**Background**

We supply abrasive waterjet sets to site contractors who cut steel pipes and tanks where the heat of a flame would spoil linings or plate. We need a small crawler that clings to the steel by magnets and carries the cutting head along the cut. The pump, the abrasive hopper and the 24 V supply stand on the ground.

**Goals**

- Drive at a steady 50 to 750 mm/min, forwards and back, on walls, overhead and round pipes.
- Work on tank plate and on pipes from 150 mm outside diameter.
- Set the cut line over at least 90 mm across the track and the head's height over at least 50 mm.
- Cut weld bevels up to 30° on tank plate.
- Let one person place it and take it off. Mass: 18 kg at most.
- Stay put when power fails, and not restart by itself.
- Let worn jet parts be changed on site with hand tools.

**Constraints**

- Volume: 150 a year.
- Cost: about €4,500 to build, with no more than €10,000 for tooling.
- Height: 330 mm above flat steel, hose connection included.
- Water: up to 4,200 bar, through a coned and threaded 1/4 inch connection (9/16-18).
- Abrasive: 6 mm hose. Focusing tube: standard, 7.14 × 76.2 mm.
- Loads: 45 N jet reaction, 50 N hose drag in any direction, 300 N pull on the handle.
- Supply: 24 V DC, 3 A. The ground box holds the emergency stop, a run switch and the pump relay.
- Environment: outdoors, wet, with abrasive slurry.

---

**What the steel and the hoses ask**

1. **Drive torque.** I allow 16 kg, or 157 N, with its centre about 100 mm above the steel. On a vertical plate the axles need (157 + 50) N × 0.04 m = 8.3 N m. A pipe is worse, because the load sits further out than the treads. On 300 mm pipe with full hose drag it is (157 × 0.23 + 50 × 0.39) / 0.15 × 0.04 = 14.8 N m. On 150 mm pipe with the hoses hung from above it is 157 × 0.135 / 0.075 × 0.04 = 11.3 N m. I rate the drive at 15 N m and set its peak at 30.

2. **Magnets in the wheels.** Electromagnets would let go with the power. A fixed magnet under the body must clear the crown of a 150 mm pipe, which stands 40 mm higher between the wheels than flat plate does, so on plate it would hang 40 mm off the steel. Magnetic wheels touch both. Each of the four has four mild steel pole plates, 80 mm across, and three 72 mm neodymium rings. The brittle rings stay 4 mm off the steel. I estimate 2,000 N of pull in all on thick clean plate, to be tested. Should they let go, a safety line anchored above holds the crawler by a 12 mm stainless eye between the handle's legs, on the side away from the jet. The line is dynamic climbing rope, and the operator keeps its slack under a tenth of its length. I allow a stiff rope, which pulls 45 N for each 0.1% of stretch. A crawler of 18 kg, or 177 N, then pulls 177 + √(177² + 2 × 177 × 0.1 × 45,000) = 1,450 N. Straight across the eye that gives 1,450 × 17 / (2 × 6) = 2,050 N in each of its two M6 screws, which yield at about 9,000 N.

3. **Getting it off again.** Tipping the crawler about its near wheel rims takes roughly 1,000 N × 0.108 m + 1,000 N × 0.018 m = 126 N m. The handle's 300 N gives at most 300 × 0.155 = 47 N m. So an M10 screw on the far side, 193 mm from those rims, lifts the far wheels with about 700 N including weight. That takes some 1.4 N m at a 50 mm star knob. The handle then peels off the near side.

**A drive that leaves room for the pipe**

4. **Cross shafts above the floor.** Both axles are driven, since either may carry most of the load. A chain straight between them would have its lower run 26 mm above the steel, inside the 150 mm pipe. Instead, a cross shaft stands above each axle, and a spur train of 18, 34 and 33 teeth comes down in a narrow pod. One 06B chain joins the shafts. With all the load on the rear axle it pulls 15 × 18/33 / 0.0139 = 588 N, twice that at the peak, against 8,900 N breaking strength. A second motor would cost more and need matching.

5. **A worm instead of a brake.** A spur drive would roll back when power fails. The 30:1 worm has a lead angle of 4.8° and about 43% efficiency, so it holds. The total after the gear motor is 30 × 33/18 = 55:1, and 164 rpm gives 750 mm/min on an 80 mm wheel. At the 2 A limit the motor gives 1.45 N m × 55 × 0.38 = 30 N m. Worm thrust is then 1.45 × 30 × 0.435 / 0.0225 = 840 N. A 6902 bearing takes it both ways, and a cross pin and fork keep it off the motor's shaft.

6. **Gears.** With the peak on one axle, a tooth sees 30 / 0.02475 = 1,212 N. On the 18-tooth gear that is 1,212 / (9 × 1.5 × 0.31) = 290 MPa at the root, so the gears are hobbed from 16MnCr5 and case-hardened.

**A wet, gritty body**

7. **Casting.** Milled from solid, the body would start as a 16 kg block (291 × 166 × 123 mm) and end mostly as chips. A die casting tool would break the tooling limit. Sand-cast A356 needs only patterns and core boxes. It has walls of about 5 mm and draft from a parting on the middle plane, and only joint faces, seats, holes and a few clearances are machined. The motor cover and bar bracket follow the same route.

8. **Keeping slurry out.** The axles, 15 mm stainless with 12 mm journals, run in greased bronze bushes with an O-ring at each end. Lip seals close the gear pods. The deck is in three pieces on foam, squeezed from 3 to 2 mm, so the control panel lifts off without disturbing the motor cover. A bent 2 mm aluminium guard covers the deck ahead of the controls and the cutting side.

**Putting the jet on the line**

9. **Cross slide.** An 18 mm stainless tube with a milled rack moves 103 mm, at 37 mm per turn of the knob. A two-wedge bronze key stops it turning, and a wing screw clamps it. A dovetail slide would cost more, with several long fitted faces where the bar needs one reamed bore.

10. **Post and tilt.** A split clamp leans a 20 mm post about the bar. The head holder slides 64 mm on the post, and the head tilts 45° each way on a trunnion. At 30° the tip stops 12 mm above flat plate with the holder fully down. Leaning the post forward about 5° closes that gap to some 3 mm.

11. **Hose connection.** A hose rising straight from the head would need its bend above 231 mm and would pass the height limit. An elbow block on a bought swivel turns it sideways and follows the hose.

12. **Pressure parts.** They are cold-worked 316 stainless with 690 MPa yield. The tube's nose behind its sealing cone, 9.53 mm outside and 3.2 mm bore, yields right through at 1.155 × 690 × ln(9.53/3.2) = 870 MPa, twice working pressure. The fixed joints seal metal to metal, and weep holes show leaks.

13. **Aim.** The orifice pocket and the focusing tube's guide are ground in one holding with 0.01 mm play. The collet only grips.

**Power and leads**

14. A sealed five-pin socket brings in 24 V, the two run lines and a ready line for the pump relay. One board holds speed by the motor's encoder. Its program must wait for a new start after power-up or a stall. No cable crosses a moving joint. Printed PA12 guards, which need no tool, keep leads off shafts and gears.

**How the pieces are made**

- Sand cast, then milled: body, motor cover, bar bracket.
- Milled 6061: panel, front lid, gear case, clamp, holder, swivel housing.
- Turned: bushes, axles, pole plates, bearing caps, the round head parts.
- Laser cut: guard (then bent), safety eye (then tapped), dials, splash plates, deck seals.
- Bought: gear motor, worm wheel, chain, bearings, magnets, swivel, orifice, carbide parts, switches.

**Order of assembly**

1. Stack each wheel on its sleeve in a jig.
2. Press in the lip seals, lower in the axle gears, pass the axles through the wheels, then fit bushes and pins.
3. Fit handle, safety eye, socket, idlers and drive gears, then the packed gear case on its dowels.
4. Lay in the sprockets and pass the cross shafts through. Fit bearings, caps, pins, chain, tensioner and guards.
5. Fit board, motor and deck.
6. Fit guard, release screw, bracket, bar, clamp, post and holder.
7. Tighten the high-pressure joints on the bench, then push the head on its trunnion and pin it.

**Service**

- The collet nut frees the focusing tube.
- Unscrewing the mixing body opens the way to the orifice.
- A plug under each pod reaches the axle gear's pin, so an axle comes out with the drive in place.

**Check against the brief**

The model doesn't yet have the steel-sensing switch or the pipe strap called for below, and its drive is still rated at 15 N m.

- Speed: 750 mm/min met by ratio; steadiness at 50 to be tested.
- Hold on walls, overhead and on pipe: to be tested. The estimated 2,000 N on plate stands against 157 N of weight and 95 N from jet and hoses. Should the wheels let go, 16 kg drops with the jet still cutting. The safety line ends the fall, which is to be tested. Stopping the jet is missed: before any release the body needs a switch that senses the steel and drops the pump's ready line. Its kind and place have to be worked out, since the steel between the wheels lies up to 40 mm higher on pipe than on plate, and the magnets are near.
- Pipe from 150 mm: clearance and reach met, with the release screw run up, the head swung about 60° and the post leaned about 62° of its 65°. Full hose drag is missed below about 300 mm by estimate, because the wheels pull ever more sideways. There the hoses must be hung. Before release for such pipe, a sprung strap with rollers must be added to press the wheels on, at the price of a slower set-up. Its tension has to be worked out and the drive's 15 N m rating raised, since 150 mm pipe then asks (177 × 0.135 + 50 × 0.30) / 0.075 × 0.04 = 20.7 N m at 18 kg, before the strap's own friction.
- Cut line: met, 103 mm. Height setting: met, 64 mm on the post, 54 mm of it above flat plate.
- Bevel of 30° on plate: met with the 5° lean. A 45° bevel needs about 24° of lean, which rakes the jet along the cut.
- Mass: to be weighed with the switch and strap. Without them I estimate 16 kg, which leaves 2 kg for both. Placing it and taking it off single-handed, by screw and handle, are to be tested.
- Height: met, 295 mm with the holder at its top and the post and head upright. Leaned far back, the head would pass 330 mm, but work on flat steel doesn't need that.
- Power failure: the worm holds by its low efficiency; holding under vibration, and the board's wait before a restart, are to be tested.
- Jet parts changed with hand tools: met. The collet nut is knurled, and the mixing body takes a 24 mm spanner against 19 mm on the tube.
- Water at 4,200 bar: to be tested. The tube's nose yields right through only at twice that, but its bore starts to yield at 690 / √3 × (1 − (3.2 / 9.53)²) = 353 MPa. Fatigue there and where the elbow's passages cross has to be worked out before release, and each head is to be proved at 6,300 bar.
- Connections: met, with a coned 9/16-18 port, a nipple for 6 mm hose and the 7.14 × 76.2 mm tube. Supply: met, as the board holds the motor to 2 A of the 3.
- Jet reaction and hose drag: the bar carries them, since 95 N at most 0.29 m from its bracket gives 27,600 / 380 = 72 MPa where rack and keyway thin it, against some 200 MPa yield. The drive carries them on plate, with 8.3 of its 15 N m. On 300 mm pipe an 18 kg crawler asks (177 × 0.23 + 50 × 0.39) / 0.15 × 0.04 = 16.1 N m, which also needs the higher rating. The clamps' grip is to be tested.
- Handle: met. A pull across its legs gives 150 × 69 / 159 = 65 MPa at each drilled root, of some 200 at yield, and 150 × 69 / 6 = 1,700 N in each M6 screw, of about 9,000.
- Wet and slurry: to be tested.
- Cost: not costed. The build at 150 a year and the patterns and core boxes have to be priced against €4,500 and €10,000 before release. Sand patterns, one motor, printed guards and bought wear parts serve it.

Accepted trade-offs: there is no steering, so the first alignment sets the path. The lobes round the axle bushes clear flat steel by only 3 mm, and the gear pods by 6 mm. The cross slide must be moved with the hoses slack, because their full drag jams it. Swinging the head on small pipe turns the tilt axis too, so bevels there are not square.

design.py (build123d, millimetres) builds the pieces and their assembly, and ends with product, the parts list, where each made piece names the folder of its shop programs. Its other words: bodies: what moves as one, the first standing still; joins: how the copies of a body hold; joints: a tree, each at 0 in the pose drawn; holds_by: the pair that keeps a setting, or hand, or load; lifted: off the floor for this move; stops: copies that meet at the end of a range; couples: gears, screws, belts and cables; rolls: how it runs on the floor; cables: drawn only; order: each copy with the way it comes from, and how far; show: about six seconds of the product at work; comes_out: pulls right out; along: threaded on before the wire is fixed; in_place: wound, tied or threaded where it sits; yearly: how many are made in a year; spec: the ratings, loads, sizes and flows of such a product; turn: leaves its place by turning; drives: what moves each axis; tools: tool points with their payload; tolerances: datums, sizes and fits that matter, by piece. Part 1 of 4:

FILE: design.py
"""Magnetic-wheel crawler for waterjet cutting of pipes and tanks. X is travel, Y runs along the axles, the steel is at z = 0."""
import functools
import math

from build123d import *


# ---- Standards
PITCH = {3: 0.5, 4: 0.7, 5: 0.8, 6: 1, 8: 1.25, 10: 1.5}  # metric coarse threads
CLEAR = {3: 3.4, 4: 4.5, 5: 5.5, 6: 6.6}  # clearance holes, medium
DRILL_POINT = 140
EDGE = 0.5  # lead-in chamfer of shafts and bores
SLIDE = 0.05  # play of a running or sliding fit, taken off the shaft
PRESS = 0.04  # interference of a bronze bush
JOURNAL_FIT, DOWEL_FIT = 0.009, 0.02  # interference of a ball bearing's inner ring (m5) and of a dowel
END_PLAY = 0.2
SLIT = 1.5
BEARING_6900, BEARING_6902, BEARING_688 = (10, 22, 6), (15, 28, 7), (8, 16, 5)  # bore, outside, width; each outer ring slides in an H7 seat

# ---- Wheels and axles
WHEEL_D, AXLE_X = 80, 87
AXLE_Z = WHEEL_D / 2
WHEEL_Y = 28  # inner face of the stack
POLE_T, POLES, WHEEL_BORE = 5, 4, 25  # number of plates
MAGNET_D, MAGNET_BORE, MAGNET_T = 72, 25.2, 5  # the brittle rings lie clear of the sleeve
STACK = POLES * POLE_T + (POLES - 1) * MAGNET_T
COLLAR_D, COLLAR_L = 32, 8.5
WHEEL_NUT_D, WHEEL_NUT_T, WHEEL_THREAD, WHEEL_RELIEF = 36, 3.5, (24, 1), (22.5, 1.85)
NUT_HOLE_D, NUT_HOLE_R = 3, 15  # for a pin spanner
AXLE_D, JOURNAL_D, AXLE_END_Y, AXLE_PIN = 15, 12, 76, 4
AXLE_LEAD, PIN_SINK = (1, 0.3), 5  # the ramp and the countersinks that the seals' lips pass
BUSH_FLANGE_D, BUSH_FLANGE_T = 26, 1.5
AXLE_BORE, BUSH_SEAT_L, BUSH_NOSE_D, BUSH_L, NOSE_ROOM = 23, 8, 18, 16, (18.5, 8)  # the bush reaches into the wheel's sleeve
O_RING, O_GROOVE, O_RING_AT, GREASE_GROOVE = (12, 1.5), (14.4, 2), (1, 13.5), (13, 2)  # depths from under the bush's flange
SEAL_D, SEAL_T, SEAL_SHOULDER_D = 21, 3, 18

# ---- Body
BODY_L, BODY_W, BODY_TOP, BODY_BOTTOM, CORNER_R = 257, 146, 126, 39, 6  # the length is that at the parting, y = 0
WALL, DRAFT, STOCK, CAST_R = 5, 1, 3, 3
SIDE_Y = BODY_W / 2
ROOM_L, ROOM_W = 246, BODY_W - 2 * WALL
FLOOR_Z, FLOOR_TOP = 83, 88
LEDGE_L, LEDGE_W, LEDGE_Z, DECK_TAP = 242, 120, 113, 7.5
LOBE_R, LOBE_Y = 37, 75
AXLE_SHOULDER_Y = LOBE_Y - BUSH_L - END_PLAY
ARCH_R, ARCH_TOP, ARCH_BLEND = 64, 62, 35  # clears a 108 mm pipe
SKIRT_TOP, SKIRT_Z, SKIRT_X = 66, 42, 137
POD_R, POD_Y, POD_WALL = 34, 18, 4.5  # gear pods between the wheels, 6 clear of the steel
POD_PLUG, POD_PLUG_L = (10, 1), 8  # DIN 906; the axle gear's pin is driven in and out through its hole
SHAFT_X, SHAFT_Z = 92.5, 106  # cross shafts
CAP_D, CAP_T, CAP_BOSS_D, CAP_BOSS_T, CAP_Y, CAP_SCREW_R = 44, 3, 24, 1, 73.5, 16
CAP_HOLES = [(CAP_SCREW_R * math.cos(math.radians(a)), CAP_SCREW_R * math.sin(math.radians(a))) for a in (90, 210, 330)]
HANDLE_X, HANDLE_Z, HANDLE_Y, HANDLE_BOSS_D = 58, 104, -76, 21
PAD_X, PAD_Y0, PAD_Y1 = 130, -12, 70  # machined pad on the front wall
SOCKET_Y, SOCKET_Z, SOCKET_HOLE, SOCKET_FACE_D, SOCKET_WALL = -26, 100.5, 16.2, 28, 3  # for an M16 circular connector
BOSS_D, BOSS_X, FOOT_BOSS_X, PAD_TAP = 14, 113.5, 121.5, 9.5  # bosses behind the pad

# ---- Deck
FOAM_T, FOAM_SEAT, REBATE_W, REBATE_R = 3, 2, 4, 8  # the seals are squeezed by a third
SEAM_SEAL_H, SEAM_SEAL_Y = 5, 68
DECK_L, DECK_T, DECK_SKIN, SEAM, DECK_EDGE = 256, 8, 3, 0.4, 1
DECK_TOP = BODY_TOP + DECK_T
SEAM_REAR, SEAM_FRONT, SCREW_IN, DECK_SCREW_Y, DECK_BORE = -46, 58, 8, 67.5, (8, 4.2)
PANEL_SCREWS, COVER_SCREWS, LID_SCREWS = ([(x, y) for x in (a + SCREW_IN, b - SCREW_IN) for y in (-DECK_SCREW_Y, DECK_SCREW_Y)]
                                          for a, b in ((-DECK_L / 2, SEAM_REAR), (SEAM_REAR, SEAM_FRONT), (SEAM_FRONT, DECK_L / 2)))
DECK_SCREWS = PANEL_SCREWS + COVER_SCREWS + LID_SCREWS
HUMP_R, HUMP_WALL, BAND_R, BAND_X0, BAND_X1, COVER_DRAFT = 41, 4, 43.5, -54, -43, 2
HUMP_SCREW_X, HUMP_SCREW_ANGLE = (-24, 51), 37
NOSE_X, NOSE_R = 118.5, 29  # blister over the gear case
TONGUE_MARGIN, TONGUE_R = 2, 4
PLATE_X0, PLATE_L, PLATE_FROM, PLATE_ARC, PLATE_T = 6, 42, 32, 36, 0.5  # rating plate; angles up from the deck
DIRECTION_AT, POWER_AT, SPEED_AT, FUSE_AT = (-91, -41), (-99, -7), (-105, 23), (76, -39)
DIAL_T, DIRECTION_DIAL_D, POWER_DIAL_D, SPEED_DIAL_D, TICKS, TICK_L, TICK_W, TICK_DEPTH = 1, 42, 26, 34, 11, 3, 0.4, 0.3
FUSE_PLATE_D = 30
SWITCH_HOLE, POT_HOLE, POT_TAB_HOLE, POT_TAB, POT_TURN = 12.2, 7.3, (3, 1.7), 7.8, 300
PANEL_SEAL, POT_SEAL, SOCKET_SEAL, SQUEEZED = (12, 16, 1), (7, 13, 1), (16, 19, 2), 0.8  # rubber washers, and what is left of their thickness

# ---- Drive: planetary gear motor 36:1, worm 30:1, spur gears 18:33; 164 rpm at the worm gives 750 mm/min
MOTOR_D, MOTOR_L, MOTOR_X, MOTOR_PILOT, MOTOR_SHAFT, MOTOR_SCREW_R, MOTOR_PIN_AT = 42, 110, 62, (25, 2), (8, 20), 17.5, 6
ENCODER_D, ENCODER_L, HEADER_R, HEADER_AT, HEADER_PITCH = 38, 12, 23, 5, 2  # the motor's tail and its six leads
PRESSURE_ANGLE, WORM_RATIO, WORM_M, WORM_D, WORM_L, WORM_BACKLASH, WORM_Y = 20, 30, 1.5, 18, 20, 0.15, 8
WORM_CENTRES = (WORM_M * WORM_RATIO + WORM_D) / 2
WORM_Z = SHAFT_Z + WORM_CENTRES
NOSE_Y0, NOSE_Y1 = WORM_Y - NOSE_R, WORM_Y + NOSE_R
WORM_NECK, WORM_COLLAR_D, WORM_SHOULDER, WORM_PLAY, FORK_BORE, FORK_W, FORK_L = (14, 4.15), 18, (10, 2), 0.1, 8.2, 3.1, 6
WORM_ROOM, THRUST_X, TOWER_WALL_X = 22, 74, 106  # the worm's bore, from the thrust bearing's shoulder to the front wall
CIRCLIP_GROOVE, CIRCLIP_T = (14.3, 1.1), 1  # DIN 471 15 x 1
WORM_WHEEL_D, WORM_WHEEL_FACE, WORM_WHEEL_HUB, WORM_WHEEL_PIN_AT = 48.8, 12, (26, 18), 19
CASE_R, CASE_W, TOWER_X, TOWER_Z, RELIEF_Y, RELIEF_Z, CASE_FILLET = 28, 27, 112.5, 154.5, -2.5, 124, 5.5
CASE_Y0, CASE_Y1 = WORM_Y - CASE_W / 2, WORM_Y + CASE_W / 2
CASE_ROOM, CASE_PLUG, SHAFT_GAP, CASE_EAR = (50, 21), (51, 4.5), 0.3, (14, 18, 43)  # the ears' thickness, height and span
CASE_Z, CASE_FOOT_X, CASE_FOOT_T, CASE_PADS, CASE_PAD, CASE_DOWEL_Y, CASE_DOWEL, CASE_TAP = 91, 12, 14, (20, 47), (14, 22), 17, 4, 12.5
SUMP_GAP, SUMP_WALL, UNDER_PADS = 1.5, 3.5, 72
SHAFT_D, SHAFT_STEP_D, SHAFT_SHOULDER_Y, SHAFT_PIN = 15, 12, 62, 3
GEAR_M, GEAR_FACE, GEAR_Y, GEAR_BACKLASH, DRIVE_TEETH, IDLER_TEETH, AXLE_TEETH = 1.5, 9, -7.5, 0.05, 18, 34, 33  # from each cross shaft down to its axle
DRIVE_HUB, AXLE_HUB, GEAR_PIN_AT = (20, 12), (24, 12), 11.5  # the pin's place counts from the middle of the teeth
IDLER_SHAFT_D, IDLER_SHAFT_L, IDLER_FLAT, IDLER_SCREW_AT, IDLER_TAP = 10, 34, (1.8, 8.5), 12.5, 10.5  # the flats' height over the axis and their length
IDLER_ROOM, IDLER_CHEEKS, IDLER_SEAT_R, IDLER_SEAT_Z = (30, 12), (15, 9), 8, 62  # its cast pocket, the milled gap for its bush, and the metal round its shaft
IDLER_CORE = (6, 7)  # width and depth of the shaft's bed as cast
IDLER_FLANGE_T = (IDLER_CHEEKS[0] - GEAR_FACE) / 2 - END_PLAY
IDLER_BUSH_CLOSURE = 0.03  # the thin bush is bored over size, as ISO 4379 bushes are, and closes when it is pressed into its gear
IDLER_BUSH = (IDLER_SHAFT_D + IDLER_BUSH_CLOSURE, 13, GEAR_FACE + IDLER_FLANGE_T, 16, IDLER_FLANGE_T)  # bore, seat and its length, flange and its thickness
CHAIN_PITCH, ROLLER_D, ROLLER_SEAT, TOOTH_T, TOOTH_RELIEF = 9.525, 6.35, 3.25, 5.3, (3.5, 1)  # ISO 606 06B
LINK_H, LINK_INSIDE, LINK_OVER, LINK_PLATE, LINK_PIN_D, LINK_PIN_L = 8.26, 5.72, 8.53, (4.84, 1.05), 3.28, 13.5
SPROCKET_TEETH, SPROCKET_OD, SPROCKET_HUB, SPROCKET_PIN_AT = 9, 31.5, (16.5, 10), 8.5
LONG_CHAIN_Y, LONG_LINKS, CHAIN_GROOVE = 50, 48, (14, 1)  # the bearing bosses clear the connecting link's clip, and the groove in the floor the lower run
TRACK_D, TRACK_W, TRACK_OVER, TRACK_STUD = 16, 11, 12.2, (6, 16)  # stud track roller KR 16
TENSIONER_FOOT, TENSIONER_R, TENSIONER_SCREW_X, TENSIONER_TAP, TENSIONER_ADJUST = (42, 8, 8), 7.5, 16, 9, (-7, 0.5)
WASHER_6 = (6.4, 12, 1.6)  # ISO 7089
TENSIONER_Y = LONG_CHAIN_Y - TRACK_OVER / 2 - WASHER_6[2] - TENSIONER_FOOT[1] / 2
TENSIONER_ROOM, TENSIONER_ROOM_Y = (26, 28, 4), 45  # under the motor cover
HOOD_T, HOOD_GAP, HOOD_Z, HOOD_TOP, HOOD_Y, HOOD_END_Y, HOOD_FOOT = 1.5, 1, 89, 124.5, 59, 35, (9, 2)  # the guards that keep the leads from shafts and gears
FENCE_X, FENCE_Y, FENCE_SCREWS, HOOD_SCREWS = 28, -16, [(40, -23), (75, -52)], [(-44, 21), (-112, 21)]
BOARD_L, BOARD_W, BOARD_T, BOARD_AT, BOARD_HOLE, POST_D = 80, 40, 1.6, (-40, -39, 94), 3.2, 7
BOARD_HOLES = [(x, y) for x in (-36, 36) for y in (-16, 16)]
CLIPS, CLIP_D, CLIP_W, CLIP_T, CLIP_REACH = [(-25, -3), (28, -29)], 5, 6.4, 1, 10  # each screw's place
PANEL_CLIP, PANEL_CLIP_TAP = (-65, -49), 5
POSTS = [(BOARD_AT[0] + x, BOARD_AT[1] + y) for x, y in BOARD_HOLES] + CLIPS + FENCE_SCREWS + HOOD_SCREWS
SUPPLY_PLUG, MOTOR_PLUG, PANEL_PLUG, REMOTE_PLUG = (-25, 14, 3.96), (-25, -3, 2.5), (-34.5, 8.75, 2.5), (36, -1, 2.5)  # pin 1 and pitch of each JST header

# ---- Guard, handle, guide roller
GUARD_T, GUARD_R, GUARD_TOP, GUARD_FRONT, GUARD_Y, GUARD_TAIL = 2, 2, 186, 125, 90, -228
GUARD_NOTCH_X, GUARD_NOTCH_Y, GUARD_NOTCH_R, GUARD_LIP_Z, GUARD_FOOT_Z, GUARD_FOOT_R, GUARD_RELIEF = -75, 52, 5, 135, 22, 10, 1
GUARD_LIP_R = 3
GUARD_BREAK = 0.3  # on both sides of the cut rim
GUARD_SCREWS, JACK_SCREWS, GUARD_BOSS_D = [(-HANDLE_X, HANDLE_Z), (HANDLE_X, HANDLE_Z)], [(0, 72), (0, 108)], 16
JACK_Y, JACK_W, JACK_LEG, JACK_NUT, JACK_R = 130, 20, (8, 52), (82, 98), 3  # the block of the screw that lifts the wheels off the steel
JACK_THREAD, JACK_L, JACK_Z = (10, 1.5), 120, 128
SPLASH_L, SPLASH_H, SPLASH_R, SPLASH_X, SPLASH_Z, SPLASH_GAP, SPLASH_SCREW_X = 60, 52, 12, 92, 46, 10, 21
HANDLE_D, HANDLE_R, HANDLE_LEG, HANDLE_RISE, HANDLE_ANGLE, HANDLE_TAP = 12, 18, 33, 46, 38, 15
EYE_X, EYE_T, EYE_H, EYE_BAR, EYE_FOOT, EYE_TAP = 20, 12, 21, 8, 14, 12  # the safety line's eye, between the handle's legs
GUIDE_D, GUIDE_W, GUIDE_X, GUIDE_Z, GUIDE_RECESS = 24, 14, 147, 53, (14, 4.4)
EAR_Y0, EAR_Y1, EAR_R = 4, 16, 7  # the cast ear behind the roller
SHOULDER_D, SHOULDER_L = 8, 10  # ISO 7379 shoulder screw

# ---- Cross slide
BAR_D, BAR_BORE, BAR_X, BAR_Z, BAR_Y0, BAR_Y1, SLIDE_RANGE = 18, 10, 150, 120, -32, 195, (-65, 38)
RACK_M, RACK_LINE, PINION_TEETH, PINION_Y, RACK_BACKLASH = 0.7, 8.3, 17, 72, 0.08
RACK_GAPS = (-20, 33)  # first and last gap, counted from the pinion
PINION_X = BAR_X + RACK_LINE + RACK_M * PINION_TEETH / 2
PINION_SHAFT, PINION_BORE, PINION_Z0, PINION_Z1, PINION_TOP = 8, 14, 113, 127, 158
FOOT_Y0, FOOT_Y1, FOOT_Z, FOOT_X, BRACKET_DRAFT = -9, 72, 87, 139, 1.5
SLEEVE_R, SLEEVE_Y0, SLEEVE_Y1, BOSS_R, BOSS_Z0, BOSS_Z1 = 13.5, 22, 80, 10.5, 107, 134
LUG_X, LUG_Y, LUG_R, LUG_Z0, LUG_Z1, LUG_FACE_D = 166.5, 31, 8, 108, 131, 14
SAW_D, SAW_X, SAW_Y = 50, 182, 39  # the slitting saw's path
FOOT_SCREWS, SLEEVE_SCREW, SEAT_X, SEAT_D, ACCESS_D, ACCESS_X = [(-1, 96), (26, 96), (64, 96)], (48, 118), 137, 14, 11, 134
GUIDE_KEY_T, GUIDE_KEY_Y0, GUIDE_KEY_Y1, GUIDE_KEY_NOSE, GUIDE_KEY_SCREWS, GUIDE_KEY_X, GUIDE_KEY_TAP = 4.87, -2, 20, 10, (4, 15), 134.5, 8.5
WEDGE_ANGLE, WEDGE_ADJUST = 4, 1  # the key is two wedges
JAW_SLOT, JAW_X, JAW_Y, JAW_Z = 3, 135, 44, 122  # the slot that lets the clamp's jaw spring
KEYWAY_W, KEYWAY_DEPTH = 4.9, 2.2  # in the back of the bar
KEY_SEAT_Z = BAR_Z - GUIDE_KEY_T / 2
COLLAR_BUSH_D, COLLAR_BUSH_T = 18, 4
KNOB_D, KNOB_T, KNOB_CROWN, KNOB_STEM_D, KNOB_STEM_L, KNOB_PIN_AT, KNOB_FLUTES, FLUTE_R, FLUTE_DEPTH = 46, 12, 3, 18, 27, 10, 8, 9, 2
KNOB_Z = BOSS_Z1 + COLLAR_BUSH_T + END_PLAY
WING_TURN = 28

# ---- Post, holder and head
POST_X, POST_Y, POST_DIA, POST_TOP = 180, 177, 20, 237
CLAMP_X0, CLAMP_X1, CLAMP_W, CLAMP_H, CLAMP_LUG_H, CLAMP_LUG_W = 122, 203, 36, 42, 26, 26
CLAMP_RAMP, CLAMP_STEP_X, CLAMP_CHAMFER, BAR_SCREW_X, BAR_SCREW_DY, POST_SCREW_X, POST_SCREW_DZ = (136, 149), 176, 2, 130, 9, 196, 10
HOLDER_X0, HOLDER_X1, HOLDER_W, HOLDER_Z, HOLDER_SCREW_X = 157, 207, 30, 202, 163.5
NECK_D, TRUNNION_D, TRUNNION_L, TRUNNION_GROOVE = 34, 20, 18, (16, 3.15)  # trunnion
KEEPER_AT, KEEPER_Y, KEEPER_PIN = 13.6, -9.6, (3, 40)  # the pin that lies in the trunnion's groove and keeps the head on
LOCK_AT, LOCK_SCREW, SHOE_D, SHOE_TOP = 7.5, (10, 16), 8.4, 14  # the tilt lock and its shoe
TILT, STOP_R, STOP_D, STOP_SLOT, STOP_DEPTH = 45, 13.5, 4, 4.2, 4
JET_X, BOX_L, BOX_W, BOX_Z0, BOX_Z1, BOX_BORE = 255, 72, 48, 176, 218, 24
BOX_X0 = JET_X - BOX_L / 2
BOX_LIP, BOX_WEEP_D = 3, 4
GUTTER_D, GUTTER_W = 36, 5  # the ring groove that drains the swivel's weep hole whichever way it faces
SWIVEL_NOSE, SWIVEL_D, SWIVEL_PROUD, SPINDLE_Z = (23.5, 4), 32, 0.2, 196
SWIVEL_FLATS, SPINDLE_HEX = (27, 14), (19, 8.5)  # spanner size and length on each half
LID_L, LID_W, LID_T, LID_SLOT = 56, 42, 9, 23
LID_HOLES = [(x, y) for x in (-22.5, 22.5) for y in (-15.5, 15.5)]
SPLASH_RING_D, SPLASH_RING_T, SPLASH_RING_BORE = 42, 3, 18.3
INLET_L, INLET_W, INLET_H, INLET_Z, INLET_TURN, INLET_EDGE = 45, 28, 46, 230.7, 26, 1.5
CROSSING_R = 0.3  # honed on the edge where the two passages meet
# Coned and threaded ports for 60,000 psi: thread, its depth, the floor's depth, the mouth of the 60 degree seat, the passage
F375C = ((19.05, 1.5875), 13.3, 15.7, 6.6, 3.2)  # 3/4-16 UNF for 3/8 in tube
F250C = ((14.29, 1.411), 9, 11.2, 4.3, 2.4)  # 9/16-18 UNF for 1/4 in tube
HP_BORE, HP_NOSE, CONE_TIP, CONE_ANGLE, CONE_THREAD_L = 3.2, 9.53, 5.56, 59, 10.9  # the end of a 3/8 in tube
HP_THREAD, HP_RELIEF, CONE_RELIEF_D, HP_FOOT_D, HP_DRAW, GLAND_Z, WEEP_D = (18, 1.5), (15.7, 3.15), 16.6, 15, 1.5, 30, 2
WEEP_FROM_FLOOR = 1.2  # of a high-pressure port
STEM_D, STEM_FLATS = 21, 19
HEAD_TOP, HEAD_HEX, HEAD_SHOULDER_Z, HEAD_D, HEAD_Z0, HEAD_END_Z = 157, 24, 135, 35, 109, 96
HEAD_TAP, HEAD_DEPTH, ORIFICE_Z, ORIFICE_D, ORIFICE_T, ORIFICE_LAND = 17, 19.5, 133, 13, 6, (5.5, 0.5)
JET_FIT = 0.01  # play of the orifice and of the focusing tube in their ground bores
INSERT_D, INSERT_L, CHAMBER_D, CHAMBER_Z, INSERT_JET_D = 10, 20.5, 5, 120, 2.5  # the carbide lining of the mixing chamber
NOZZLE_D, NOZZLE_BORE, NOZZLE_L, NOZZLE_Z = 7.14, 1.02, 76.2, 36  # standard focusing tube
NUT_THREAD, NUT_RELIEF, NUT_D, NUT_TOP, NUT_H, NUT_NOSE, NUT_DEPTH, NUT_TAP, NUT_HOLE = (20, 1.5), 17.7, 27, 104.5, 16, (17, 8.5), 12.5, 10, 7.5
COLLET_D, COLLET_TIP, COLLET_L, COLLET_CONE, COLLET_SLIT, COLLET_BORE = 13, 10, 11, 7, 1, 7.11  # it springs onto the tube
FEED_Z, FEED_TILT, FEED_TURN, FEED_SEAT, FEED_FACE_D, FEED_D, FEED_L, FEED_BORE = 116, 35, -118, 21, 8, 7, 21, 3  # for a 6 mm abrasive hose
FEED_SPIGOT_D, FEED_SPIGOT_AT = 4.5, 8.5  # the nipple's end enters the lining and clocks it

X, Y, Z = Vector(1, 0, 0), Vector(0, 1, 0), Vector(0, 0, 1)
UP, DOWN = (Align.CENTER, Align.CENTER, Align.MIN), (Align.CENTER, Align.CENTER, Align.MAX)
ENDS = (1, -1)


def tan(degrees):
    return math.tan(math.radians(degrees))


def polar(r, degrees):
    return r * math.cos(math.radians(degrees)), r * math.sin(math.radians(degrees))


def heading(a, b):
    return math.degrees(math.atan2(b[1] - a[1], b[0] - a[0]))


def beside(centre, r, degrees):
    return tuple(c + step for c, step in zip(centre, polar(r, degrees)))


def apex(a, from_a, b, from_b):
    """The point at those distances from a and b, on the left of the way from a to b."""
    apart = math.dist(a, b)
    return beside(a, from_a, heading(a, b) + math.degrees(math.acos((from_a ** 2 + apart ** 2 - from_b ** 2) / (2 * from_a * apart))))


def on(point, normal, x_dir=None):
    """A place at point whose z runs along normal."""
    return Location(Plane(point, x_dir or (Y if abs(Vector(normal).X) > 0.9 else X), normal))


def span(x0, x1, y0, y1, z0, z1):
    return Solid.make_box(x1 - x0, y1 - y0, z1 - z0, Plane((x0, y0, z0)))


def half_section(points):
    """The sketch of a turned piece: (radius, z) points in the XZ plane."""
    with BuildSketch(Plane.XZ) as section:
        with BuildLine():
            Polyline(*points, close=True)
        make_face()
    return section.sketch


def turned(points):
    with BuildPart() as part:
        revolve(half_section(points), Axis.Z)
    return part.part


def drilled(d, depth):
    """A blind hole with the drill's point, from z = 0 down."""
    return turned([(0, 0), (d / 2, 0), (d / 2, -depth), (0, -depth - d / 2 / tan(DRILL_POINT / 2))])


def tapped(d, depth):
    """A blind tapped hole from z = 0 down; the core hole goes three pitches deeper."""
    core, deep = (d - PITCH[d]) / 2, depth + 3 * PITCH[d]
    return turned([(0, 0), (d / 2, 0), (d / 2, -depth), (core, -depth), (core, -deep), (0, -deep - core / tan(DRILL_POINT / 2))])


def seat(d, depth, lead=EDGE):
    """A flat-bottomed bore with its lead-in, from z = 0 down."""
    return turned([(0, 0), (d / 2 + lead, 0), (d / 2, -lead), (d / 2, -depth), (0, -depth)])


def boss(d, height):
    """A cast boss, d across at its root on z = 0."""
    return Solid.make_cone(d / 2, d / 2 - height * tan(2 * DRAFT), height)


def cut(tool, *places):
    with Locations(*places):
        add(tool, mode=Mode.SUBTRACT)


# ======================================================================== Body
IDLER_X, IDLER_Z = apex((AXLE_X, AXLE_Z), GEAR_M * (AXLE_TEETH + IDLER_TEETH) / 2, (SHAFT_X, SHAFT_Z), GEAR_M * (DRIVE_TEETH + IDLER_TEETH) / 2)
IDLER_SCREWS = [(end * IDLER_X, end * (GEAR_Y + side * IDLER_SCREW_AT)) for end in ENDS for side in ENDS]
TENSIONER_SCREWS = [(side * TENSIONER_SCREW_X, TENSIONER_Y) for side in ENDS]
POD_PLUGS = [(end * AXLE_X, end * (GEAR_Y + GEAR_PIN_AT), AXLE_Z - POD_R) for end in ENDS]


def about_idler(r, y0, y1):
    """A drum on the front idler's axis, between two distances from the middle of its teeth."""
    return on((IDLER_X, GEAR_Y + y0, IDLER_Z), Y, Z) * Solid.make_cylinder(r, y1 - y0)


def pod_outline(inset):
    """The side view of the front gear pod; inset by the wall it is the room for the gears."""
    r, nose = POD_R - inset, (SKIRT_X - 1 - 1.3 * inset, SKIRT_Z + 0.2 * inset)
    reach = math.hypot(nose[0] - AXLE_X, nose[1] - AXLE_Z)
    leave = math.degrees(math.atan2(nose[1] - AXLE_Z, nose[0] - AXLE_X) - math.acos(r / reach))
    front, top = ROOM_L / 2 + (0 if inset else 2), FLOOR_TOP + 2 * CAST_R if inset else FLOOR_Z + 1
    with BuildSketch(Plane.XZ) as outline:
        with BuildLine():
            belly = CenterArc((AXLE_X, AXLE_Z), r, 180, 180 + leave)
            Polyline(belly @ 1, nose, (front, SKIRT_TOP - 1), (front, top), (AXLE_X - r, top), belly @ 0)
        make_face()
    return outline.sketch


def both_ends(shape):
    return [shape, shape.rotate(Axis.Z, 180)]


@functools.cache
def gear_pods():  # between the wheels
    with BuildPart() as pod:
        extrude(pod_outline(0), POD_Y, both=True)
        fillet([e for e in pod.edges() if abs(e.center().Y) > 1 and e.center().Z < SKIRT_Z - 2], CAST_R)
    return both_ends(pod.part)


def arch_outline(depth):
    """The arch between the axles, blended into the lobes, at that depth in the drafted wall."""
    inset = depth * tan(2 * DRAFT)
    with BuildSketch(Plane.XY.offset(-depth)) as arch:
        with Locations(Pos(0, ARCH_TOP - ARCH_R) * Rot(0, 0, -90)):
            Circle(ARCH_R - inset)
        with Locations((AXLE_X, AXLE_Z), Pos(-AXLE_X, AXLE_Z) * Rot(0, 0, 180)):
            Circle(LOBE_R - EDGE + inset, mode=Mode.SUBTRACT)
        fillet([v for v in arch.vertices() if v.Y > AXLE_Z / 2], ARCH_BLEND - inset)
    return arch.sketch.faces()[0]


@functools.cache
def body_skin():
    """The outside of the casting with its machining stock. It parts at y = 0 and is drawn along Y."""
    top = BODY_TOP + STOCK + 1
    with BuildPart() as skin:
        with BuildSketch(Plane.XZ):
            with Locations((0, (top + BODY_BOTTOM) / 2)):
                Rectangle(BODY_L, top - BODY_BOTTOM)
        extrude(amount=SIDE_Y, both=True, taper=DRAFT)
        fillet([e for e in skin.edges().filter_by(Axis.Z) if abs(e.center().Y) > SIDE_Y - 1], CORNER_R)
        with BuildSketch(Plane.XZ):  # skirts over the wheels
            with BuildLine():
                Polyline((-SKIRT_X, SKIRT_Z - 2), (SKIRT_X, SKIRT_Z - 2), (SKIRT_X, SKIRT_Z + 1), (BODY_L / 2 - 1, SKIRT_TOP + 2), (1 - BODY_L / 2, SKIRT_TOP + 2), (-SKIRT_X, SKIRT_Z + 1), close=True)
            make_face()
        extrude(amount=ROOM_W / 2 - 0.5, both=True, taper=DRAFT)
        with BuildSketch(Plane.XZ):  # pad for the bar bracket
            with Locations((PAD_X + STOCK + 1, SKIRT_TOP)):
                Rectangle(2 * WALL, top - SKIRT_TOP - 1, align=(Align.MAX, Align.MIN))
        pad = skin.pending_faces[0]
        extrude(amount=-PAD_Y0, taper=DRAFT)
        extrude(pad, amount=-PAD_Y1, taper=DRAFT)
        with BuildSketch(Plane.XZ):  # ear for the guide roller
            with Locations(((GUIDE_X + BODY_L / 2 + 1) / 2, GUIDE_Z)):
                SlotCenterToCenter(GUIDE_X - BODY_L / 2 - 1, 2 * EAR_R)
        extrude(amount=-EAR_Y1, taper=DRAFT)
        for side in ENDS:
            wall = Plane((0, side * SIDE_Y, 0), -side * X, side * Y)
            with BuildSketch(wall):  # webs that the blends are cut from
                with Locations(*[(end * (AXLE_X - LOBE_R), BODY_BOTTOM) for end in ENDS]):
                    Rectangle(4 * WALL, 3.5 * WALL)
            extrude(amount=-WALL)
            loft([wall * arch_outline(depth) for depth in (-1, WALL + 1)], ruled=True, mode=Mode.SUBTRACT)
            with Locations(*[on((end * AXLE_X, side * ROOM_W / 2, AXLE_Z), side * Y) for end in ENDS]):
                add(boss(2 * LOBE_R, LOBE_Y + STOCK - ROOM_W / 2))
            with Locations(*[on((end * SHAFT_X, side * (SIDE_Y - 1), SHAFT_Z), side * Y) for end in ENDS]):
                add(boss(CAP_D, CAP_Y + STOCK - SIDE_Y + 1))
        with Locations(*[on((end * x, 1 - SIDE_Y, HANDLE_Z), -Y) for end in ENDS for x in (HANDLE_X, EYE_X)]):
            add(boss(HANDLE_BOSS_D, STOCK - HANDLE_Y - SIDE_Y + 1))
        with Locations(*[on((x, SIDE_Y - 1, z), Y) for x, z in GUARD_SCREWS + JACK_SCREWS]):
            add(boss(GUARD_BOSS_D, GUARD_Y + STOCK - SIDE_Y + 1))
    return skin.part


def floor_pads(z0, z1, over=0):
    """The two pads of the gear case and that of the tensioner."""
    case, long, wide = (CASE_PAD[0] / 2 + over, CASE_PAD[1]), TENSIONER_FOOT[0] / 2 + over, TENSIONER_FOOT[1] / 2 + EDGE + over
    return [span(x - case[0], x + case[0], -over, case[1] + over, z0, z1) for x in CASE_PADS] + [span(-long, long, TENSIONER_Y - wide, TENSIONER_Y + wide, z0, z1)]


def sump(over):
    """The hollow in the floor that the gear case stands in."""
    return on((SHAFT_X, 0, SHAFT_Z), Y) * Solid.make_cylinder(CASE_R + over, CASE_Y1 + over)


@functools.cache
def gear_room():
    """The upper core: the room for motor, gears and board, with the two gear pods."""
    with BuildPart() as room:
        add(span(-ROOM_L / 2, ROOM_L / 2, -ROOM_W / 2, ROOM_W / 2, FLOOR_TOP, LEDGE_Z))
        fillet(room.edges(), CAST_R)
        with BuildSketch(Plane.XY.offset(LEDGE_Z - 1)):
            RectangleRounded(LEDGE_L, LEDGE_W, CORNER_R)
        extrude(amount=BODY_TOP - LEDGE_Z + 3 * STOCK)
        with BuildPart(mode=Mode.PRIVATE) as pod:
            extrude(pod_outline(POD_WALL), POD_Y - POD_WALL, both=True)
            fillet([e for e in pod.edges() if abs(e.center().Y) > 1], CAST_R - 1)
        add(both_ends(pod.part))
        add(sump(SUMP_GAP))
        add(both_ends(about_idler(IDLER_ROOM[0], -IDLER_ROOM[1] / 2, IDLER_ROOM[1] / 2)))
        add(both_ends(span(IDLER_X - IDLER_SEAT_R, IDLER_X + IDLER_SEAT_R, GEAR_Y + IDLER_ROOM[1] / 2, POD_Y, IDLER_SEAT_Z, FLOOR_TOP)), mode=Mode.SUBTRACT)  # inner seat of the idler's shaft
        with BuildSketch(Plane.XY.offset(FLOOR_TOP)):  # the shaft's bed is cored, and milled to size
            with Locations((IDLER_X, GEAR_Y), (-IDLER_X, -GEAR_Y)):
                SlotCenterToCenter(IDLER_SHAFT_L, IDLER_CORE[0], rotation=90)
        extrude(amount=-IDLER_CORE[1])
        add(floor_pads(FLOOR_Z, CASE_Z + STOCK), mode=Mode.SUBTRACT)
        for side in ENDS:
            cut(Solid.make_cylinder(CAP_D / 2 - 1, ROOM_W), *[on((end * SHAFT_X, side * LEDGE_W / 2, SHAFT_Z), side * Y) for end in ENDS])
        cut(Solid.make_cylinder(BOSS_D / 2, 3 * WALL), on((BOSS_X, *SLEEVE_SCREW), X), *[on((FOOT_BOSS_X, y, z), X) for y, z in FOOT_SCREWS])
        cut(Solid.make_cone(POST_D / 2 + 1, POST_D / 2, BOARD_AT[2] + 2 - FLOOR_Z), *[Pos(x, y, FLOOR_Z) for x, y in POSTS])
    return room.part


@functools.cache
def wheel_room():
    """The lower core: the wheel bays, open below."""
    with BuildPart() as room:
        add(span(-ROOM_L / 2, ROOM_L / 2, POD_Y, ROOM_W / 2, -2 * WALL, FLOOR_Z))
        fillet(room.edges().filter_by_position(Axis.Z, 0, FLOOR_Z), CAST_R)
        mirror(about=Plane.XZ)
        with BuildSketch(Plane.XZ):  # between the gear pods
            with Locations((0, FLOOR_Z)):
                RectangleRounded(2 * (AXLE_X - POD_R), FLOOR_Z, CORNER_R, align=(Align.CENTER, Align.MAX))
        extrude(amount=WHEEL_Y, both=True)
        with BuildSketch(Plane.XZ):
            with BuildLine():
                lip, crease = SKIRT_X - WALL - 0.5, ROOM_L / 2 - 1
                Polyline((-lip, -WALL), (lip, -WALL), (lip, SKIRT_Z), (crease, SKIRT_TOP + 2), (-crease, SKIRT_TOP + 2), (-lip, SKIRT_Z), close=True)
            make_face()
        extrude(amount=WHEEL_Y + STACK + 1.5, both=True)
        add(gear_pods(), mode=Mode.SUBTRACT)
        add([sump(SUMP_GAP + SUMP_WALL), *floor_pads(UNDER_PADS, FLOOR_TOP)], mode=Mode.SUBTRACT)  # metal under the sump and the pads' tapped holes
        half = IDLER_ROOM[1] / 2 + POD_WALL
        for lump in (about_idler(IDLER_ROOM[0] + POD_WALL, -half, half), about_idler(IDLER_SEAT_R, -IDLER_SHAFT_L / 2 - IDLER_SEAT_R - EDGE, 0),
                     Pos(*IDLER_SCREWS[1], IDLER_SEAT_Z) * Solid.make_cylinder(POD_WALL + 1, IDLER_Z - IDLER_SEAT_Z)):  # round the idler, its shaft's end and its outer screw
            add(both_ends(lump), mode=Mode.SUBTRACT)
    return room.part


@functools.cache
def body_casting():
    with BuildPart() as casting:
        add([body_skin(), *gear_pods()])
        add([wheel_room(), gear_room()], mode=Mode.SUBTRACT)
    return casting.part


@functools.cache
def rebate_outline():
    with BuildSketch() as outline:
        RectangleRounded(LEDGE_L + 2 * REBATE_W, LEDGE_W + 2 * REBATE_W, REBATE_R)
    return outline.faces()[0]


def idler_bed():
    """What is milled away for the front idler: a round-bottomed groove for its shaft, and the gap that its bush runs in."""
    r = IDLER_SHAFT_D / 2
    with BuildPart() as bed:
        with BuildSketch():
            SlotCenterToCenter(IDLER_SHAFT_L, IDLER_SHAFT_D, rotation=90)
        extrude(amount=2 * r)
        Cylinder(r, IDLER_SHAFT_L, rotation=(90, 0, 0))
        with Locations(*[on((0, side * IDLER_SHAFT_L / 2, 0), side * Y) for side in ENDS]):
            Sphere(r, arc_size1=0, align=None)
        with BuildSketch(Plane.XY.offset(-IDLER_CHEEKS[1])):
            SlotCenterToCenter(2 * IDLER_CHEEKS[1], IDLER_CHEEKS[0])
        extrude(amount=IDLER_CHEEKS[1] + 2 * r)
    return Pos(IDLER_X, GEAR_Y, IDLER_Z) * bed.part


def make_body():
    with BuildPart() as body:
        add(body_casting())
        split(bisect_by=Plane.XY.offset(BODY_TOP), keep=Keep.BOTTOM)
        extrude(Plane.XY.offset(BODY_TOP) * rebate_outline(), FOAM_SEAT, dir=-Z, mode=Mode.SUBTRACT)
        add(span(PAD_X, PAD_X + 2 * WALL, -SIDE_Y, SIDE_Y, SKIRT_TOP - 1, BODY_TOP + 1), mode=Mode.SUBTRACT)
        for side in ENDS:
            for end in ENDS:
                cut(Solid.make_cylinder(LOBE_R + 1, WALL), on((end * AXLE_X, side * LOBE_Y, AXLE_Z), side * Y))
                cut(seat(AXLE_BORE, 2 * WALL), on((end * AXLE_X, side * LOBE_Y, AXLE_Z), side * Y))
                cut(seat(SEAL_D, SEAL_T), on((end * AXLE_X, side * POD_Y, AXLE_Z), side * Y))
                cut(Solid.make_cylinder(SEAL_SHOULDER_D / 2, POD_Y), on((end * AXLE_X, 0, AXLE_Z), side * Y))
                cut(Solid.make_cylinder(CAP_D / 2 + 0.5, WALL), on((end * SHAFT_X, side * CAP_Y, SHAFT_Z), side * Y))
                cut(seat(BEARING_6900[1], CAP_Y - LEDGE_W / 2 + 1), on((end * SHAFT_X, side * CAP_Y, SHAFT_Z), side * Y))
                cut(tapped(3, 8), *[on((end * SHAFT_X + x, side * CAP_Y, SHAFT_Z + z), side * Y) for x, z in CAP_HOLES])
            cut(Solid.make_cylinder(HANDLE_BOSS_D / 2 + 0.5, WALL), *[on((side * x, HANDLE_Y, HANDLE_Z), -Y) for x in (HANDLE_X, EYE_X)])
            cut(Solid.make_cylinder(CLEAR[6] / 2, 2 * WALL), *[on((side * x, HANDLE_Y, HANDLE_Z), Y) for x in (HANDLE_X, EYE_X)])
        add(floor_pads(CASE_Z, CASE_Z + WALL, 1), mode=Mode.SUBTRACT)
        cut(tapped(5, CASE_TAP), *[Pos(x, WORM_Y, CASE_Z) for x in CASE_PADS])
        cut(drilled(CASE_DOWEL - DOWEL_FIT, 8.5), *[Pos(x, CASE_DOWEL_Y, CASE_Z) for x in CASE_PADS])
        cut(tapped(4, TENSIONER_TAP), *[Pos(x, y, CASE_Z) for x, y in TENSIONER_SCREWS])
        add(both_ends(idler_bed()), mode=Mode.SUBTRACT)
        cut(tapped(4, IDLER_SHAFT_D / 2 + IDLER_TAP), *[Pos(x, y, IDLER_Z) for x, y in IDLER_SCREWS])
        cut(Solid.make_cylinder(POD_PLUG[0] / 2, POD_PLUG_L), *[Pos(at) * Pos(0, 0, -1) for at in POD_PLUGS])
        with BuildSketch(Plane((0, LONG_CHAIN_Y, FLOOR_TOP))):
            SlotCenterToCenter(2 * (SHAFT_X + CHAIN_PITCH), CHAIN_GROOVE[0])
        extrude(amount=CHAIN_GROOVE[1], both=True, mode=Mode.SUBTRACT)
        split(bisect_by=Plane.XZ.offset(-GUARD_Y), keep=Keep.TOP)
        cut(tapped(6, 14), *[on((x, GUARD_Y, z), Y) for x, z in GUARD_SCREWS + JACK_SCREWS])
        cut(tapped(4, DECK_TAP), *[Pos(x, y, BODY_TOP) for x, y in DECK_SCREWS])
        cut(tapped(6, PAD_TAP), on((PAD_X, *SLEEVE_SCREW), X))
        cut(Solid.make_cylinder(6 / 2, PAD_X - FOOT_BOSS_X), *[on((FOOT_BOSS_X, y, z), X) for y, z in FOOT_SCREWS])
        cut(Solid.make_cylinder(GUIDE_D / 2 + 0.5, GUIDE_W + 2), on((GUIDE_X, EAR_Y0, GUIDE_Z), -Y))
        cut(Solid.make_cylinder(6 / 2, EAR_Y1 - EAR_Y0), on((GUIDE_X, EAR_Y0, GUIDE_Z), Y))
        for x, y in POSTS:
            cut(Solid.make_cylinder(POST_D / 2 + 1, WALL), Pos(x, y, BOARD_AT[2]))
            cut(tapped(3, 6), Pos(x, y, BOARD_AT[2]))
        cut(Solid.make_cylinder(SOCKET_FACE_D / 2, WALL), on((-ROOM_L / 2 - SOCKET_WALL, SOCKET_Y, SOCKET_Z), -X))
        cut(Solid.make_cylinder(SOCKET_HOLE / 2, 2 * WALL), on((1 - ROOM_L / 2, SOCKET_Y, SOCKET_Z), -X))
    return body.part


# ======================================================================== Deck
@functools.cache
def cover_outline():
    """The plan of the motor cover's flange, with a tongue under the band and one under the blister."""
    with BuildSketch() as plan:
        with BuildLine():
            rear, front, band = BAND_X0 - TONGUE_MARGIN, NOSE_X + TONGUE_MARGIN, BAND_R + TONGUE_MARGIN
            y0, y1 = NOSE_Y0 - TONGUE_MARGIN, NOSE_Y1 + TONGUE_MARGIN
            Polyline((SEAM_REAR, -SIDE_Y), (SEAM_FRONT, -SIDE_Y), (SEAM_FRONT, y0), (front, y0), (front, y1), (SEAM_FRONT, y1), (SEAM_FRONT, SIDE_Y), (SEAM_REAR, SIDE_Y),
                     (SEAM_REAR, band), (rear, band), (rear, -band), (SEAM_REAR, -band), close=True)
        make_face()
        fillet([v for v in plan.vertices() if abs(v.Y) < SIDE_Y - 1], TONGUE_R)
    return plan.sketch


@functools.cache
def lid_plan(end):
    """The outline of the front (1) or rear (-1) lid, and of the pocket under it."""
    with BuildSketch() as deck:
        RectangleRounded(DECK_L, BODY_W, CORNER_R)
        with Locations((end * SEAM, 0)):
            add(cover_outline().faces()[0], mode=Mode.SUBTRACT)
        for side in ENDS:
            with Locations((end * SEAM, side * SEAM)):
                add(cover_outline().faces()[0], mode=Mode.SUBTRACT)
    x0, x1, y0, y1 = (SEAM_FRONT + 6, LEDGE_L / 2, -LEDGE_W / 2 + 2, NOSE_Y0 - 8) if end > 0 else (-LEDGE_L / 2 + 1, PANEL_CLIP[0] - 6, -LEDGE_W / 2 + 2, LEDGE_W / 2 - 2)
    with BuildSketch() as pocket:
        with Locations(((x0 + x1) / 2, (y0 + y1) / 2)):
            RectangleRounded(x1 - x0, y1 - y0, 7)
    return deck.faces().sort_by(Axis.X)[-1 if end > 0 else 0], pocket.sketch


def along_seam(end, width):
    """A strip of that width along the front (1) or rear (-1) edge of the motor cover."""
    with BuildSketch() as strip:
        add(cover_outline())
        offset(amount=width)
        add(cover_outline(), mode=Mode.SUBTRACT)
        with Locations((end * DECK_L / 4, 0)):
            Rectangle(DECK_L / 2, 2 * SEAM_SEAL_Y, mode=Mode.INTERSECT)
    return strip.faces()[0]


def lid(end, screws, holes, clips=()):
    outline, pocket = lid_plan(end)
    with BuildPart() as part:
        extrude(outline, DECK_T, dir=Z)
        chamfer(part.faces().sort_by(Axis.Z)[-1].edges(), DECK_EDGE / 2)
        extrude(pocket, DECK_T - DECK_SKIN, mode=Mode.SUBTRACT)
        extrude(along_seam(end, FOAM_SEAT), SEAM_SEAL_H, dir=Z, mode=Mode.SUBTRACT)  # seat of the seam's seal
        cut(Solid.make_cylinder(FOAM_SEAT, SEAM_SEAL_H), *[Pos(SEAM_FRONT if end > 0 else SEAM_REAR, side * SEAM_SEAL_Y) for side in ENDS])
        with Locations(*[(x, y, DECK_T) for x, y in screws]):
            CounterBoreHole(CLEAR[4] / 2, DECK_BORE[0] / 2, DECK_BORE[1])
        for at, d, depth in holes:
            cut(drilled(d, depth), on((*at, DECK_T - DECK_SKIN), -Z))
        for at in clips:
            cut(tapped(3, PANEL_CLIP_TAP), on((*at, 0), -Z))
    return part.part


THROUGH_SKIN = DECK_SKIN + 0.5
PANEL_HOLES = [(DIRECTION_AT, SWITCH_HOLE, THROUGH_SKIN), (POWER_AT, SWITCH_HOLE, THROUGH_SKIN), (SPEED_AT, POT_HOLE, THROUGH_SKIN), ((SPEED_AT[0], SPEED_AT[1] + POT_TAB), *POT_TAB_HOLE)]
LID_FUSE_HOLES = [(FUSE_AT, SWITCH_HOLE, THROUGH_SKIN)]


def make_control_panel():
    return lid(-1, PANEL_SCREWS, PANEL_HOLES, [PANEL_CLIP])


def make_front_lid():
    return lid(1, LID_SCREWS, LID_FUSE_HOLES)


def hump(r, x0, x1):
    """Half a barrel along X on z = 0, its ends drafted."""
    with BuildPart() as barrel:
        with BuildSketch(Plane.YZ.offset(x0)):
            Circle(r)
        extrude(amount=x1 - x0)
        with BuildSketch(Plane.XZ):
            with Locations(((x0 + x1) / 2, 0)):
                Trapezoid(x1 - x0, r + 1, 90 - COVER_DRAFT, align=(Align.CENTER, Align.MIN))
        extrude(amount=r + 1, both=True, mode=Mode.INTERSECT)
    return barrel.part


def blister(inset):
    """A narrower barrel about the worm's axis, on drafted sides."""
    r, high, x0, x1 = NOSE_R - inset, WORM_Z - BODY_TOP, SEAM_FRONT - 5 * HUMP_WALL, NOSE_X - max(inset - 0.5, 0)
    with BuildPart() as part:
        with BuildSketch(Plane.YZ.offset(x0)):
            with BuildLine():
                crown = CenterArc((WORM_Y, high), r, COVER_DRAFT, 180 - 2 * COVER_DRAFT)
                foot = r + high * tan(COVER_DRAFT)
                Polyline(crown @ 1, (WORM_Y - foot, 0), (WORM_Y + foot, 0), crown @ 0)
            make_face()
        extrude(amount=x1 - x0)
        with BuildSketch(Plane.XZ):
            with Locations(((x0 + x1) / 2, 0)):
                Trapezoid(x1 - x0, high + r + 1, 90 - COVER_DRAFT, align=(Align.CENTER, Align.MIN))
        extrude(amount=2 * NOSE_R, both=True, mode=Mode.INTERSECT)
        fillet([e for e in part.faces().sort_by(Axis.X)[-1].edges() if e.center().Z > 1], 5 - 0.8 * inset)
    return part.part


@functools.cache
def cover_shell():
    """The outside of the motor cover above its parting, and the room inside it."""
    with BuildPart() as outside:
        with BuildSketch(Plane.YZ.offset(BAND_X1 - 1)) as root:  # the blend of the hump into the flange
            Circle(HUMP_R - 0.01)
            Rectangle(BODY_W - 2, 2 * DECK_T)
            fillet([v for v in root.vertices() if abs(v.X) < HUMP_R and v.Y > 0], CAST_R + 1)
            with Locations((0, DECK_T / 2)):
                Rectangle(BODY_W, DECK_T + 1, align=(Align.CENTER, Align.MIN), mode=Mode.INTERSECT)
        extrude(amount=SEAM_FRONT - BAND_X1 - 0.5)
        add([hump(HUMP_R, BAND_X0 + 2, SEAM_FRONT - 1), hump(BAND_R, BAND_X0, BAND_X1), blister(0)])
    with BuildPart() as inside:
        add([hump(HUMP_R - HUMP_WALL, BAND_X0 + HUMP_WALL - 0.5, SEAM_FRONT - HUMP_WALL - 0.5), blister(HUMP_WALL)])
    return outside.part, inside.part


HUMP_WAY = Vector(0, *polar(1, 180 - HUMP_SCREW_ANGLE))
HUMP_SCREWS = [on(x * X + HUMP_R * HUMP_WAY, HUMP_WAY) for x in HUMP_SCREW_X]

def tensioner_room():
    with BuildPart() as room:
        with BuildSketch(Plane((0, TENSIONER_ROOM_Y, 0))):
            RectangleRounded(*TENSIONER_ROOM[:2], 6.5)
        extrude(amount=TENSIONER_ROOM[2])
    return room.part


def make_motor_cover():
    outside, inside = cover_shell()
    with BuildPart() as cover:
        extrude(cover_outline(), DECK_T)
        add(outside)
        add(inside, mode=Mode.SUBTRACT)
        with Locations(*[(x, y, DECK_T) for x, y in COVER_SCREWS]):
            CounterBoreHole(CLEAR[4] / 2, DECK_BORE[0] / 2, DECK_BORE[1])
        cut(Solid.make_cylinder(3 / 2, HUMP_WALL + 1), *[place * Rot(180, 0, 0) for place in HUMP_SCREWS])
        add(tensioner_room(), mode=Mode.SUBTRACT)
    return cover.part


def make_deck_gasket():
    with BuildPart() as gasket:
        with BuildSketch():
            add(rebate_outline())
            offset(amount=-0.3)
            RectangleRounded(LEDGE_L, LEDGE_W, CORNER_R, mode=Mode.SUBTRACT)
        extrude(amount=FOAM_T)
    return gasket.part


def seam_seal(end):
    with BuildPart() as seal:
        extrude(along_seam(end, FOAM_T), SEAM_SEAL_H, dir=Z)
    return seal.part


def make_front_seam_seal():
    return seam_seal(1)


def make_rear_seam_seal():
    return seam_seal(-1)


def make_rating_plate():
    """Rolled to the hump; it starts flat at the origin and curls up about an axis along Y."""
    with BuildPart() as plate:
        with BuildSketch(Plane.YZ):
            Rectangle(PLATE_L, PLATE_T, align=(Align.MIN, Align.MIN))
        revolve(axis=Axis((0, 0, HUMP_R + PLATE_T), -Y), revolution_arc=PLATE_ARC)
    return plate.part


def dial(d, hole, marks):
    with BuildPart() as plate:
        with BuildSketch():
            Circle(d / 2)
            Circle(hole / 2, mode=Mode.SUBTRACT)
        extrude(amount=DIAL_T)
        with BuildSketch(Plane.XY.offset(DIAL_T)):
            for angle in marks:
                with PolarLocations(d / 2 - 1 - TICK_L / 2, 1, angle):
                    Rectangle(TICK_L, TICK_W)
        extrude(amount=-TICK_DEPTH, mode=Mode.SUBTRACT)
    return plate.part


DIALS = {"direction": (DIRECTION_DIAL_D, SWITCH_HOLE, [0, 90, 180, 270]), "power": (POWER_DIAL_D, SWITCH_HOLE, [0, 180]),
         "speed": (SPEED_DIAL_D, POT_HOLE, [POT_TURN * (k / (TICKS - 1) - 0.5) for k in range(TICKS)])}


def make_direction_dial():
    return dial(*DIALS["direction"])


def make_power_dial():
    return dial(*DIALS["power"])


def make_speed_dial():
    return dial(*DIALS["speed"])


def make_fuse_plate():
    return make_ring(SWITCH_HOLE, FUSE_PLATE_D, DIAL_T)


# ======================================================================== Wheels and axles
def ring_section(bore, outside, width, edge=EDGE):
    r, R = bore / 2, outside / 2
    return [(r, edge), (r + edge, 0), (R - edge, 0), (R, edge), (R, width - edge), (R - edge, width), (r + edge, width), (r, width - edge)]


def make_pole_plate():  # the tread is knurled
    return turned(ring_section(WHEEL_BORE, WHEEL_D, POLE_T, 0.3))


def make_wheel_sleeve():
    """z = 0 is the collar's face that the stack lies on."""
    r, body, thread, relief, end = AXLE_D / 2, (WHEEL_BORE - SLIDE) / 2, WHEEL_THREAD[0] / 2, WHEEL_RELIEF[0] / 2, STACK + WHEEL_NUT_T
    room, floor = NOSE_ROOM[0] / 2, end - NOSE_ROOM[1]
    with BuildPart() as sleeve:
        revolve(half_section([(r + EDGE, -COLLAR_L), (COLLAR_D / 2 - EDGE, -COLLAR_L), (COLLAR_D / 2, EDGE - COLLAR_L), (COLLAR_D / 2, 0), (body, 0), (body, STACK - WHEEL_RELIEF[1]),
                              (relief, STACK - WHEEL_RELIEF[1]), (relief, STACK), (thread, STACK), (thread, end - EDGE), (thread - EDGE, end), (room + EDGE, end), (room, end - EDGE),
                              (room, floor), (r + EDGE, floor), (r, floor - EDGE), (r, EDGE - COLLAR_L)]), Axis.Z)
        with Locations(on((0, 0, -COLLAR_L / 2), X)):
            Hole(AXLE_PIN / 2)
    return sleeve.part


def make_wheel_nut():
    with BuildPart() as nut:
        revolve(half_section(ring_section(WHEEL_THREAD[0], WHEEL_NUT_D, WHEEL_NUT_T, 0.2)), Axis.Z)
        with PolarLocations(NUT_HOLE_R, 2):
            Hole(NUT_HOLE_D / 2)
    return nut.part


def shaft_section(*steps, lead=(0.3, 0.3)):
    """A shaft along Z, alike each way from the origin; each step is a diameter and the z at which it ends."""
    upper = []
    for (d, z), (after, _) in zip(steps, steps[1:]):
        upper += [(d / 2, z - lead[0]), (d / 2 - lead[1], z), (after / 2, z)]
    d, end = steps[-1]
    upper += [(d / 2, end - EDGE), (d / 2 - EDGE, end), (0, end)]
    return [(r, -z) for r, z in upper[::-1]] + upper


AXLE_STEPS = [(AXLE_D - SLIDE, AXLE_SHOULDER_Y), (JOURNAL_D - SLIDE, AXLE_END_Y)]
AXLE_PINS = [side * (WHEEL_Y - COLLAR_L / 2) for side in ENDS] + [GEAR_Y + GEAR_PIN_AT]
FRONT_SHAFT_PINS = [GEAR_Y - GEAR_PIN_AT, WORM_Y + WORM_WHEEL_PIN_AT, LONG_CHAIN_Y - SPROCKET_PIN_AT]
REAR_SHAFT_PINS = [GEAR_PIN_AT - GEAR_Y, LONG_CHAIN_Y - SPROCKET_PIN_AT]


def pinned_shaft(section, pin, places):
    with BuildPart() as shaft:
        revolve(half_section(section), Axis.Z)
        with Locations(*[on((0, 0, z), X) for z in places]):
            Hole(pin / 2)
    return shaft.part


def make_axle():
    with BuildPart() as axle:
        add(pinned_shaft(shaft_section(*AXLE_STEPS, lead=AXLE_LEAD), AXLE_PIN, AXLE_PINS))
        cut(Solid.make_cone(PIN_SINK / 2, 0, PIN_SINK / 2), *[on((side * AXLE_D / 2, 0, z), -side * X) for z in AXLE_PINS for side in ENDS])
    return axle.part


def bush_section(bore, outside, length, flange, thick):
    """A flanged bush; z = 0 is under the flange."""
    r, R = bore / 2, (outside + PRESS) / 2
    return [(r + EDGE, -length), (R - EDGE, -length), (R, EDGE - length), (R, 0), (flange / 2, 0), (flange / 2, thick - EDGE), (flange / 2 - EDGE, thick), (r + EDGE, thick), (r, thick - EDGE), (r, EDGE - length)]


BUSH_GROOVES = [(O_GROOVE, -at) for at in O_RING_AT] + [(GREASE_GROOVE, -sum(O_RING_AT) / 2)]


def make_axle_bush():  # its seat is knurled
    """An O-ring at each end shuts the grease in and the slurry out; z = 0 is under the flange."""
    r, nose, R, flange, lip = JOURNAL_D / 2, BUSH_NOSE_D / 2, (AXLE_BORE + PRESS) / 2, BUSH_FLANGE_D / 2, 0.3
    with BuildPart() as bush:
        revolve(half_section([(r + lip, -BUSH_L), (nose - EDGE, -BUSH_L), (nose, EDGE - BUSH_L), (nose, -BUSH_SEAT_L), (R - EDGE, -BUSH_SEAT_L), (R, EDGE - BUSH_SEAT_L), (R, 0), (flange, 0),
                              (flange, BUSH_FLANGE_T - EDGE), (flange - EDGE, BUSH_FLANGE_T), (r + EDGE, BUSH_FLANGE_T), (r, BUSH_FLANGE_T - EDGE), (r, lip - BUSH_L)]), Axis.Z)
        for (d, width), z in BUSH_GROOVES:
            with Locations((0, 0, z)):
                Cylinder(d / 2, width, mode=Mode.SUBTRACT)
    return bush.part


def gear_outline(module, teeth, backlash):
    """Involute teeth, one of them centred on +X."""
    pitch = module * teeth / 2
    base, tip, root = pitch * math.cos(math.radians(PRESSURE_ANGLE)), pitch + module, pitch - 1.25 * module
    involute = lambda r: math.degrees(math.sqrt(max(r * r / base ** 2 - 1, 0)) - math.acos(min(base / r, 1)))
    half = lambda r: 90 / teeth - math.degrees(backlash / 2 / pitch) + involute(pitch) - involute(r)
    low = max(base, root + 0.3 * module)
    with BuildSketch() as outline:
        with BuildLine():
            for k in range(teeth):
                at = lambda r, side, k=k: polar(r, 360 * k / teeth + side * half(r))
                foot = lambda side, k: polar(root, 360 * k / teeth + side * (half(low) + math.degrees(0.12 * module / root)))
                for side in ENDS:
                    Line(foot(side, k), at(low, side))
                    ThreePointArc(at(low, side), at((low + tip) / 2, side), at(tip, side))
                RadiusArc(at(tip, 1), at(tip, -1), tip)
                RadiusArc(foot(-1, k + 1), foot(1, k), root)
        make_face()
    return outline.faces()[0]


WORM_LEAD = math.pi * WORM_M
WORM_ROOT_W = WORM_LEAD / 2 - 2.5 * WORM_M * tan(PRESSURE_ANGLE)
WORM_TAIL, WORM_REAR, WORM_FRONT, WORM_TIP = (x - SHAFT_X for x in (MOTOR_X + MOTOR_PILOT[1] + EDGE, THRUST_X, TOWER_WALL_X + EDGE, TOWER_X - EDGE))
CIRCLIP_Z = WORM_REAR - BEARING_6902[2] - CIRCLIP_T  # the flank of the groove that the circlip bears on
FORK_DEPTH = MOTOR_X + MOTOR_SHAFT[1] + 1 - SHAFT_X - WORM_TAIL
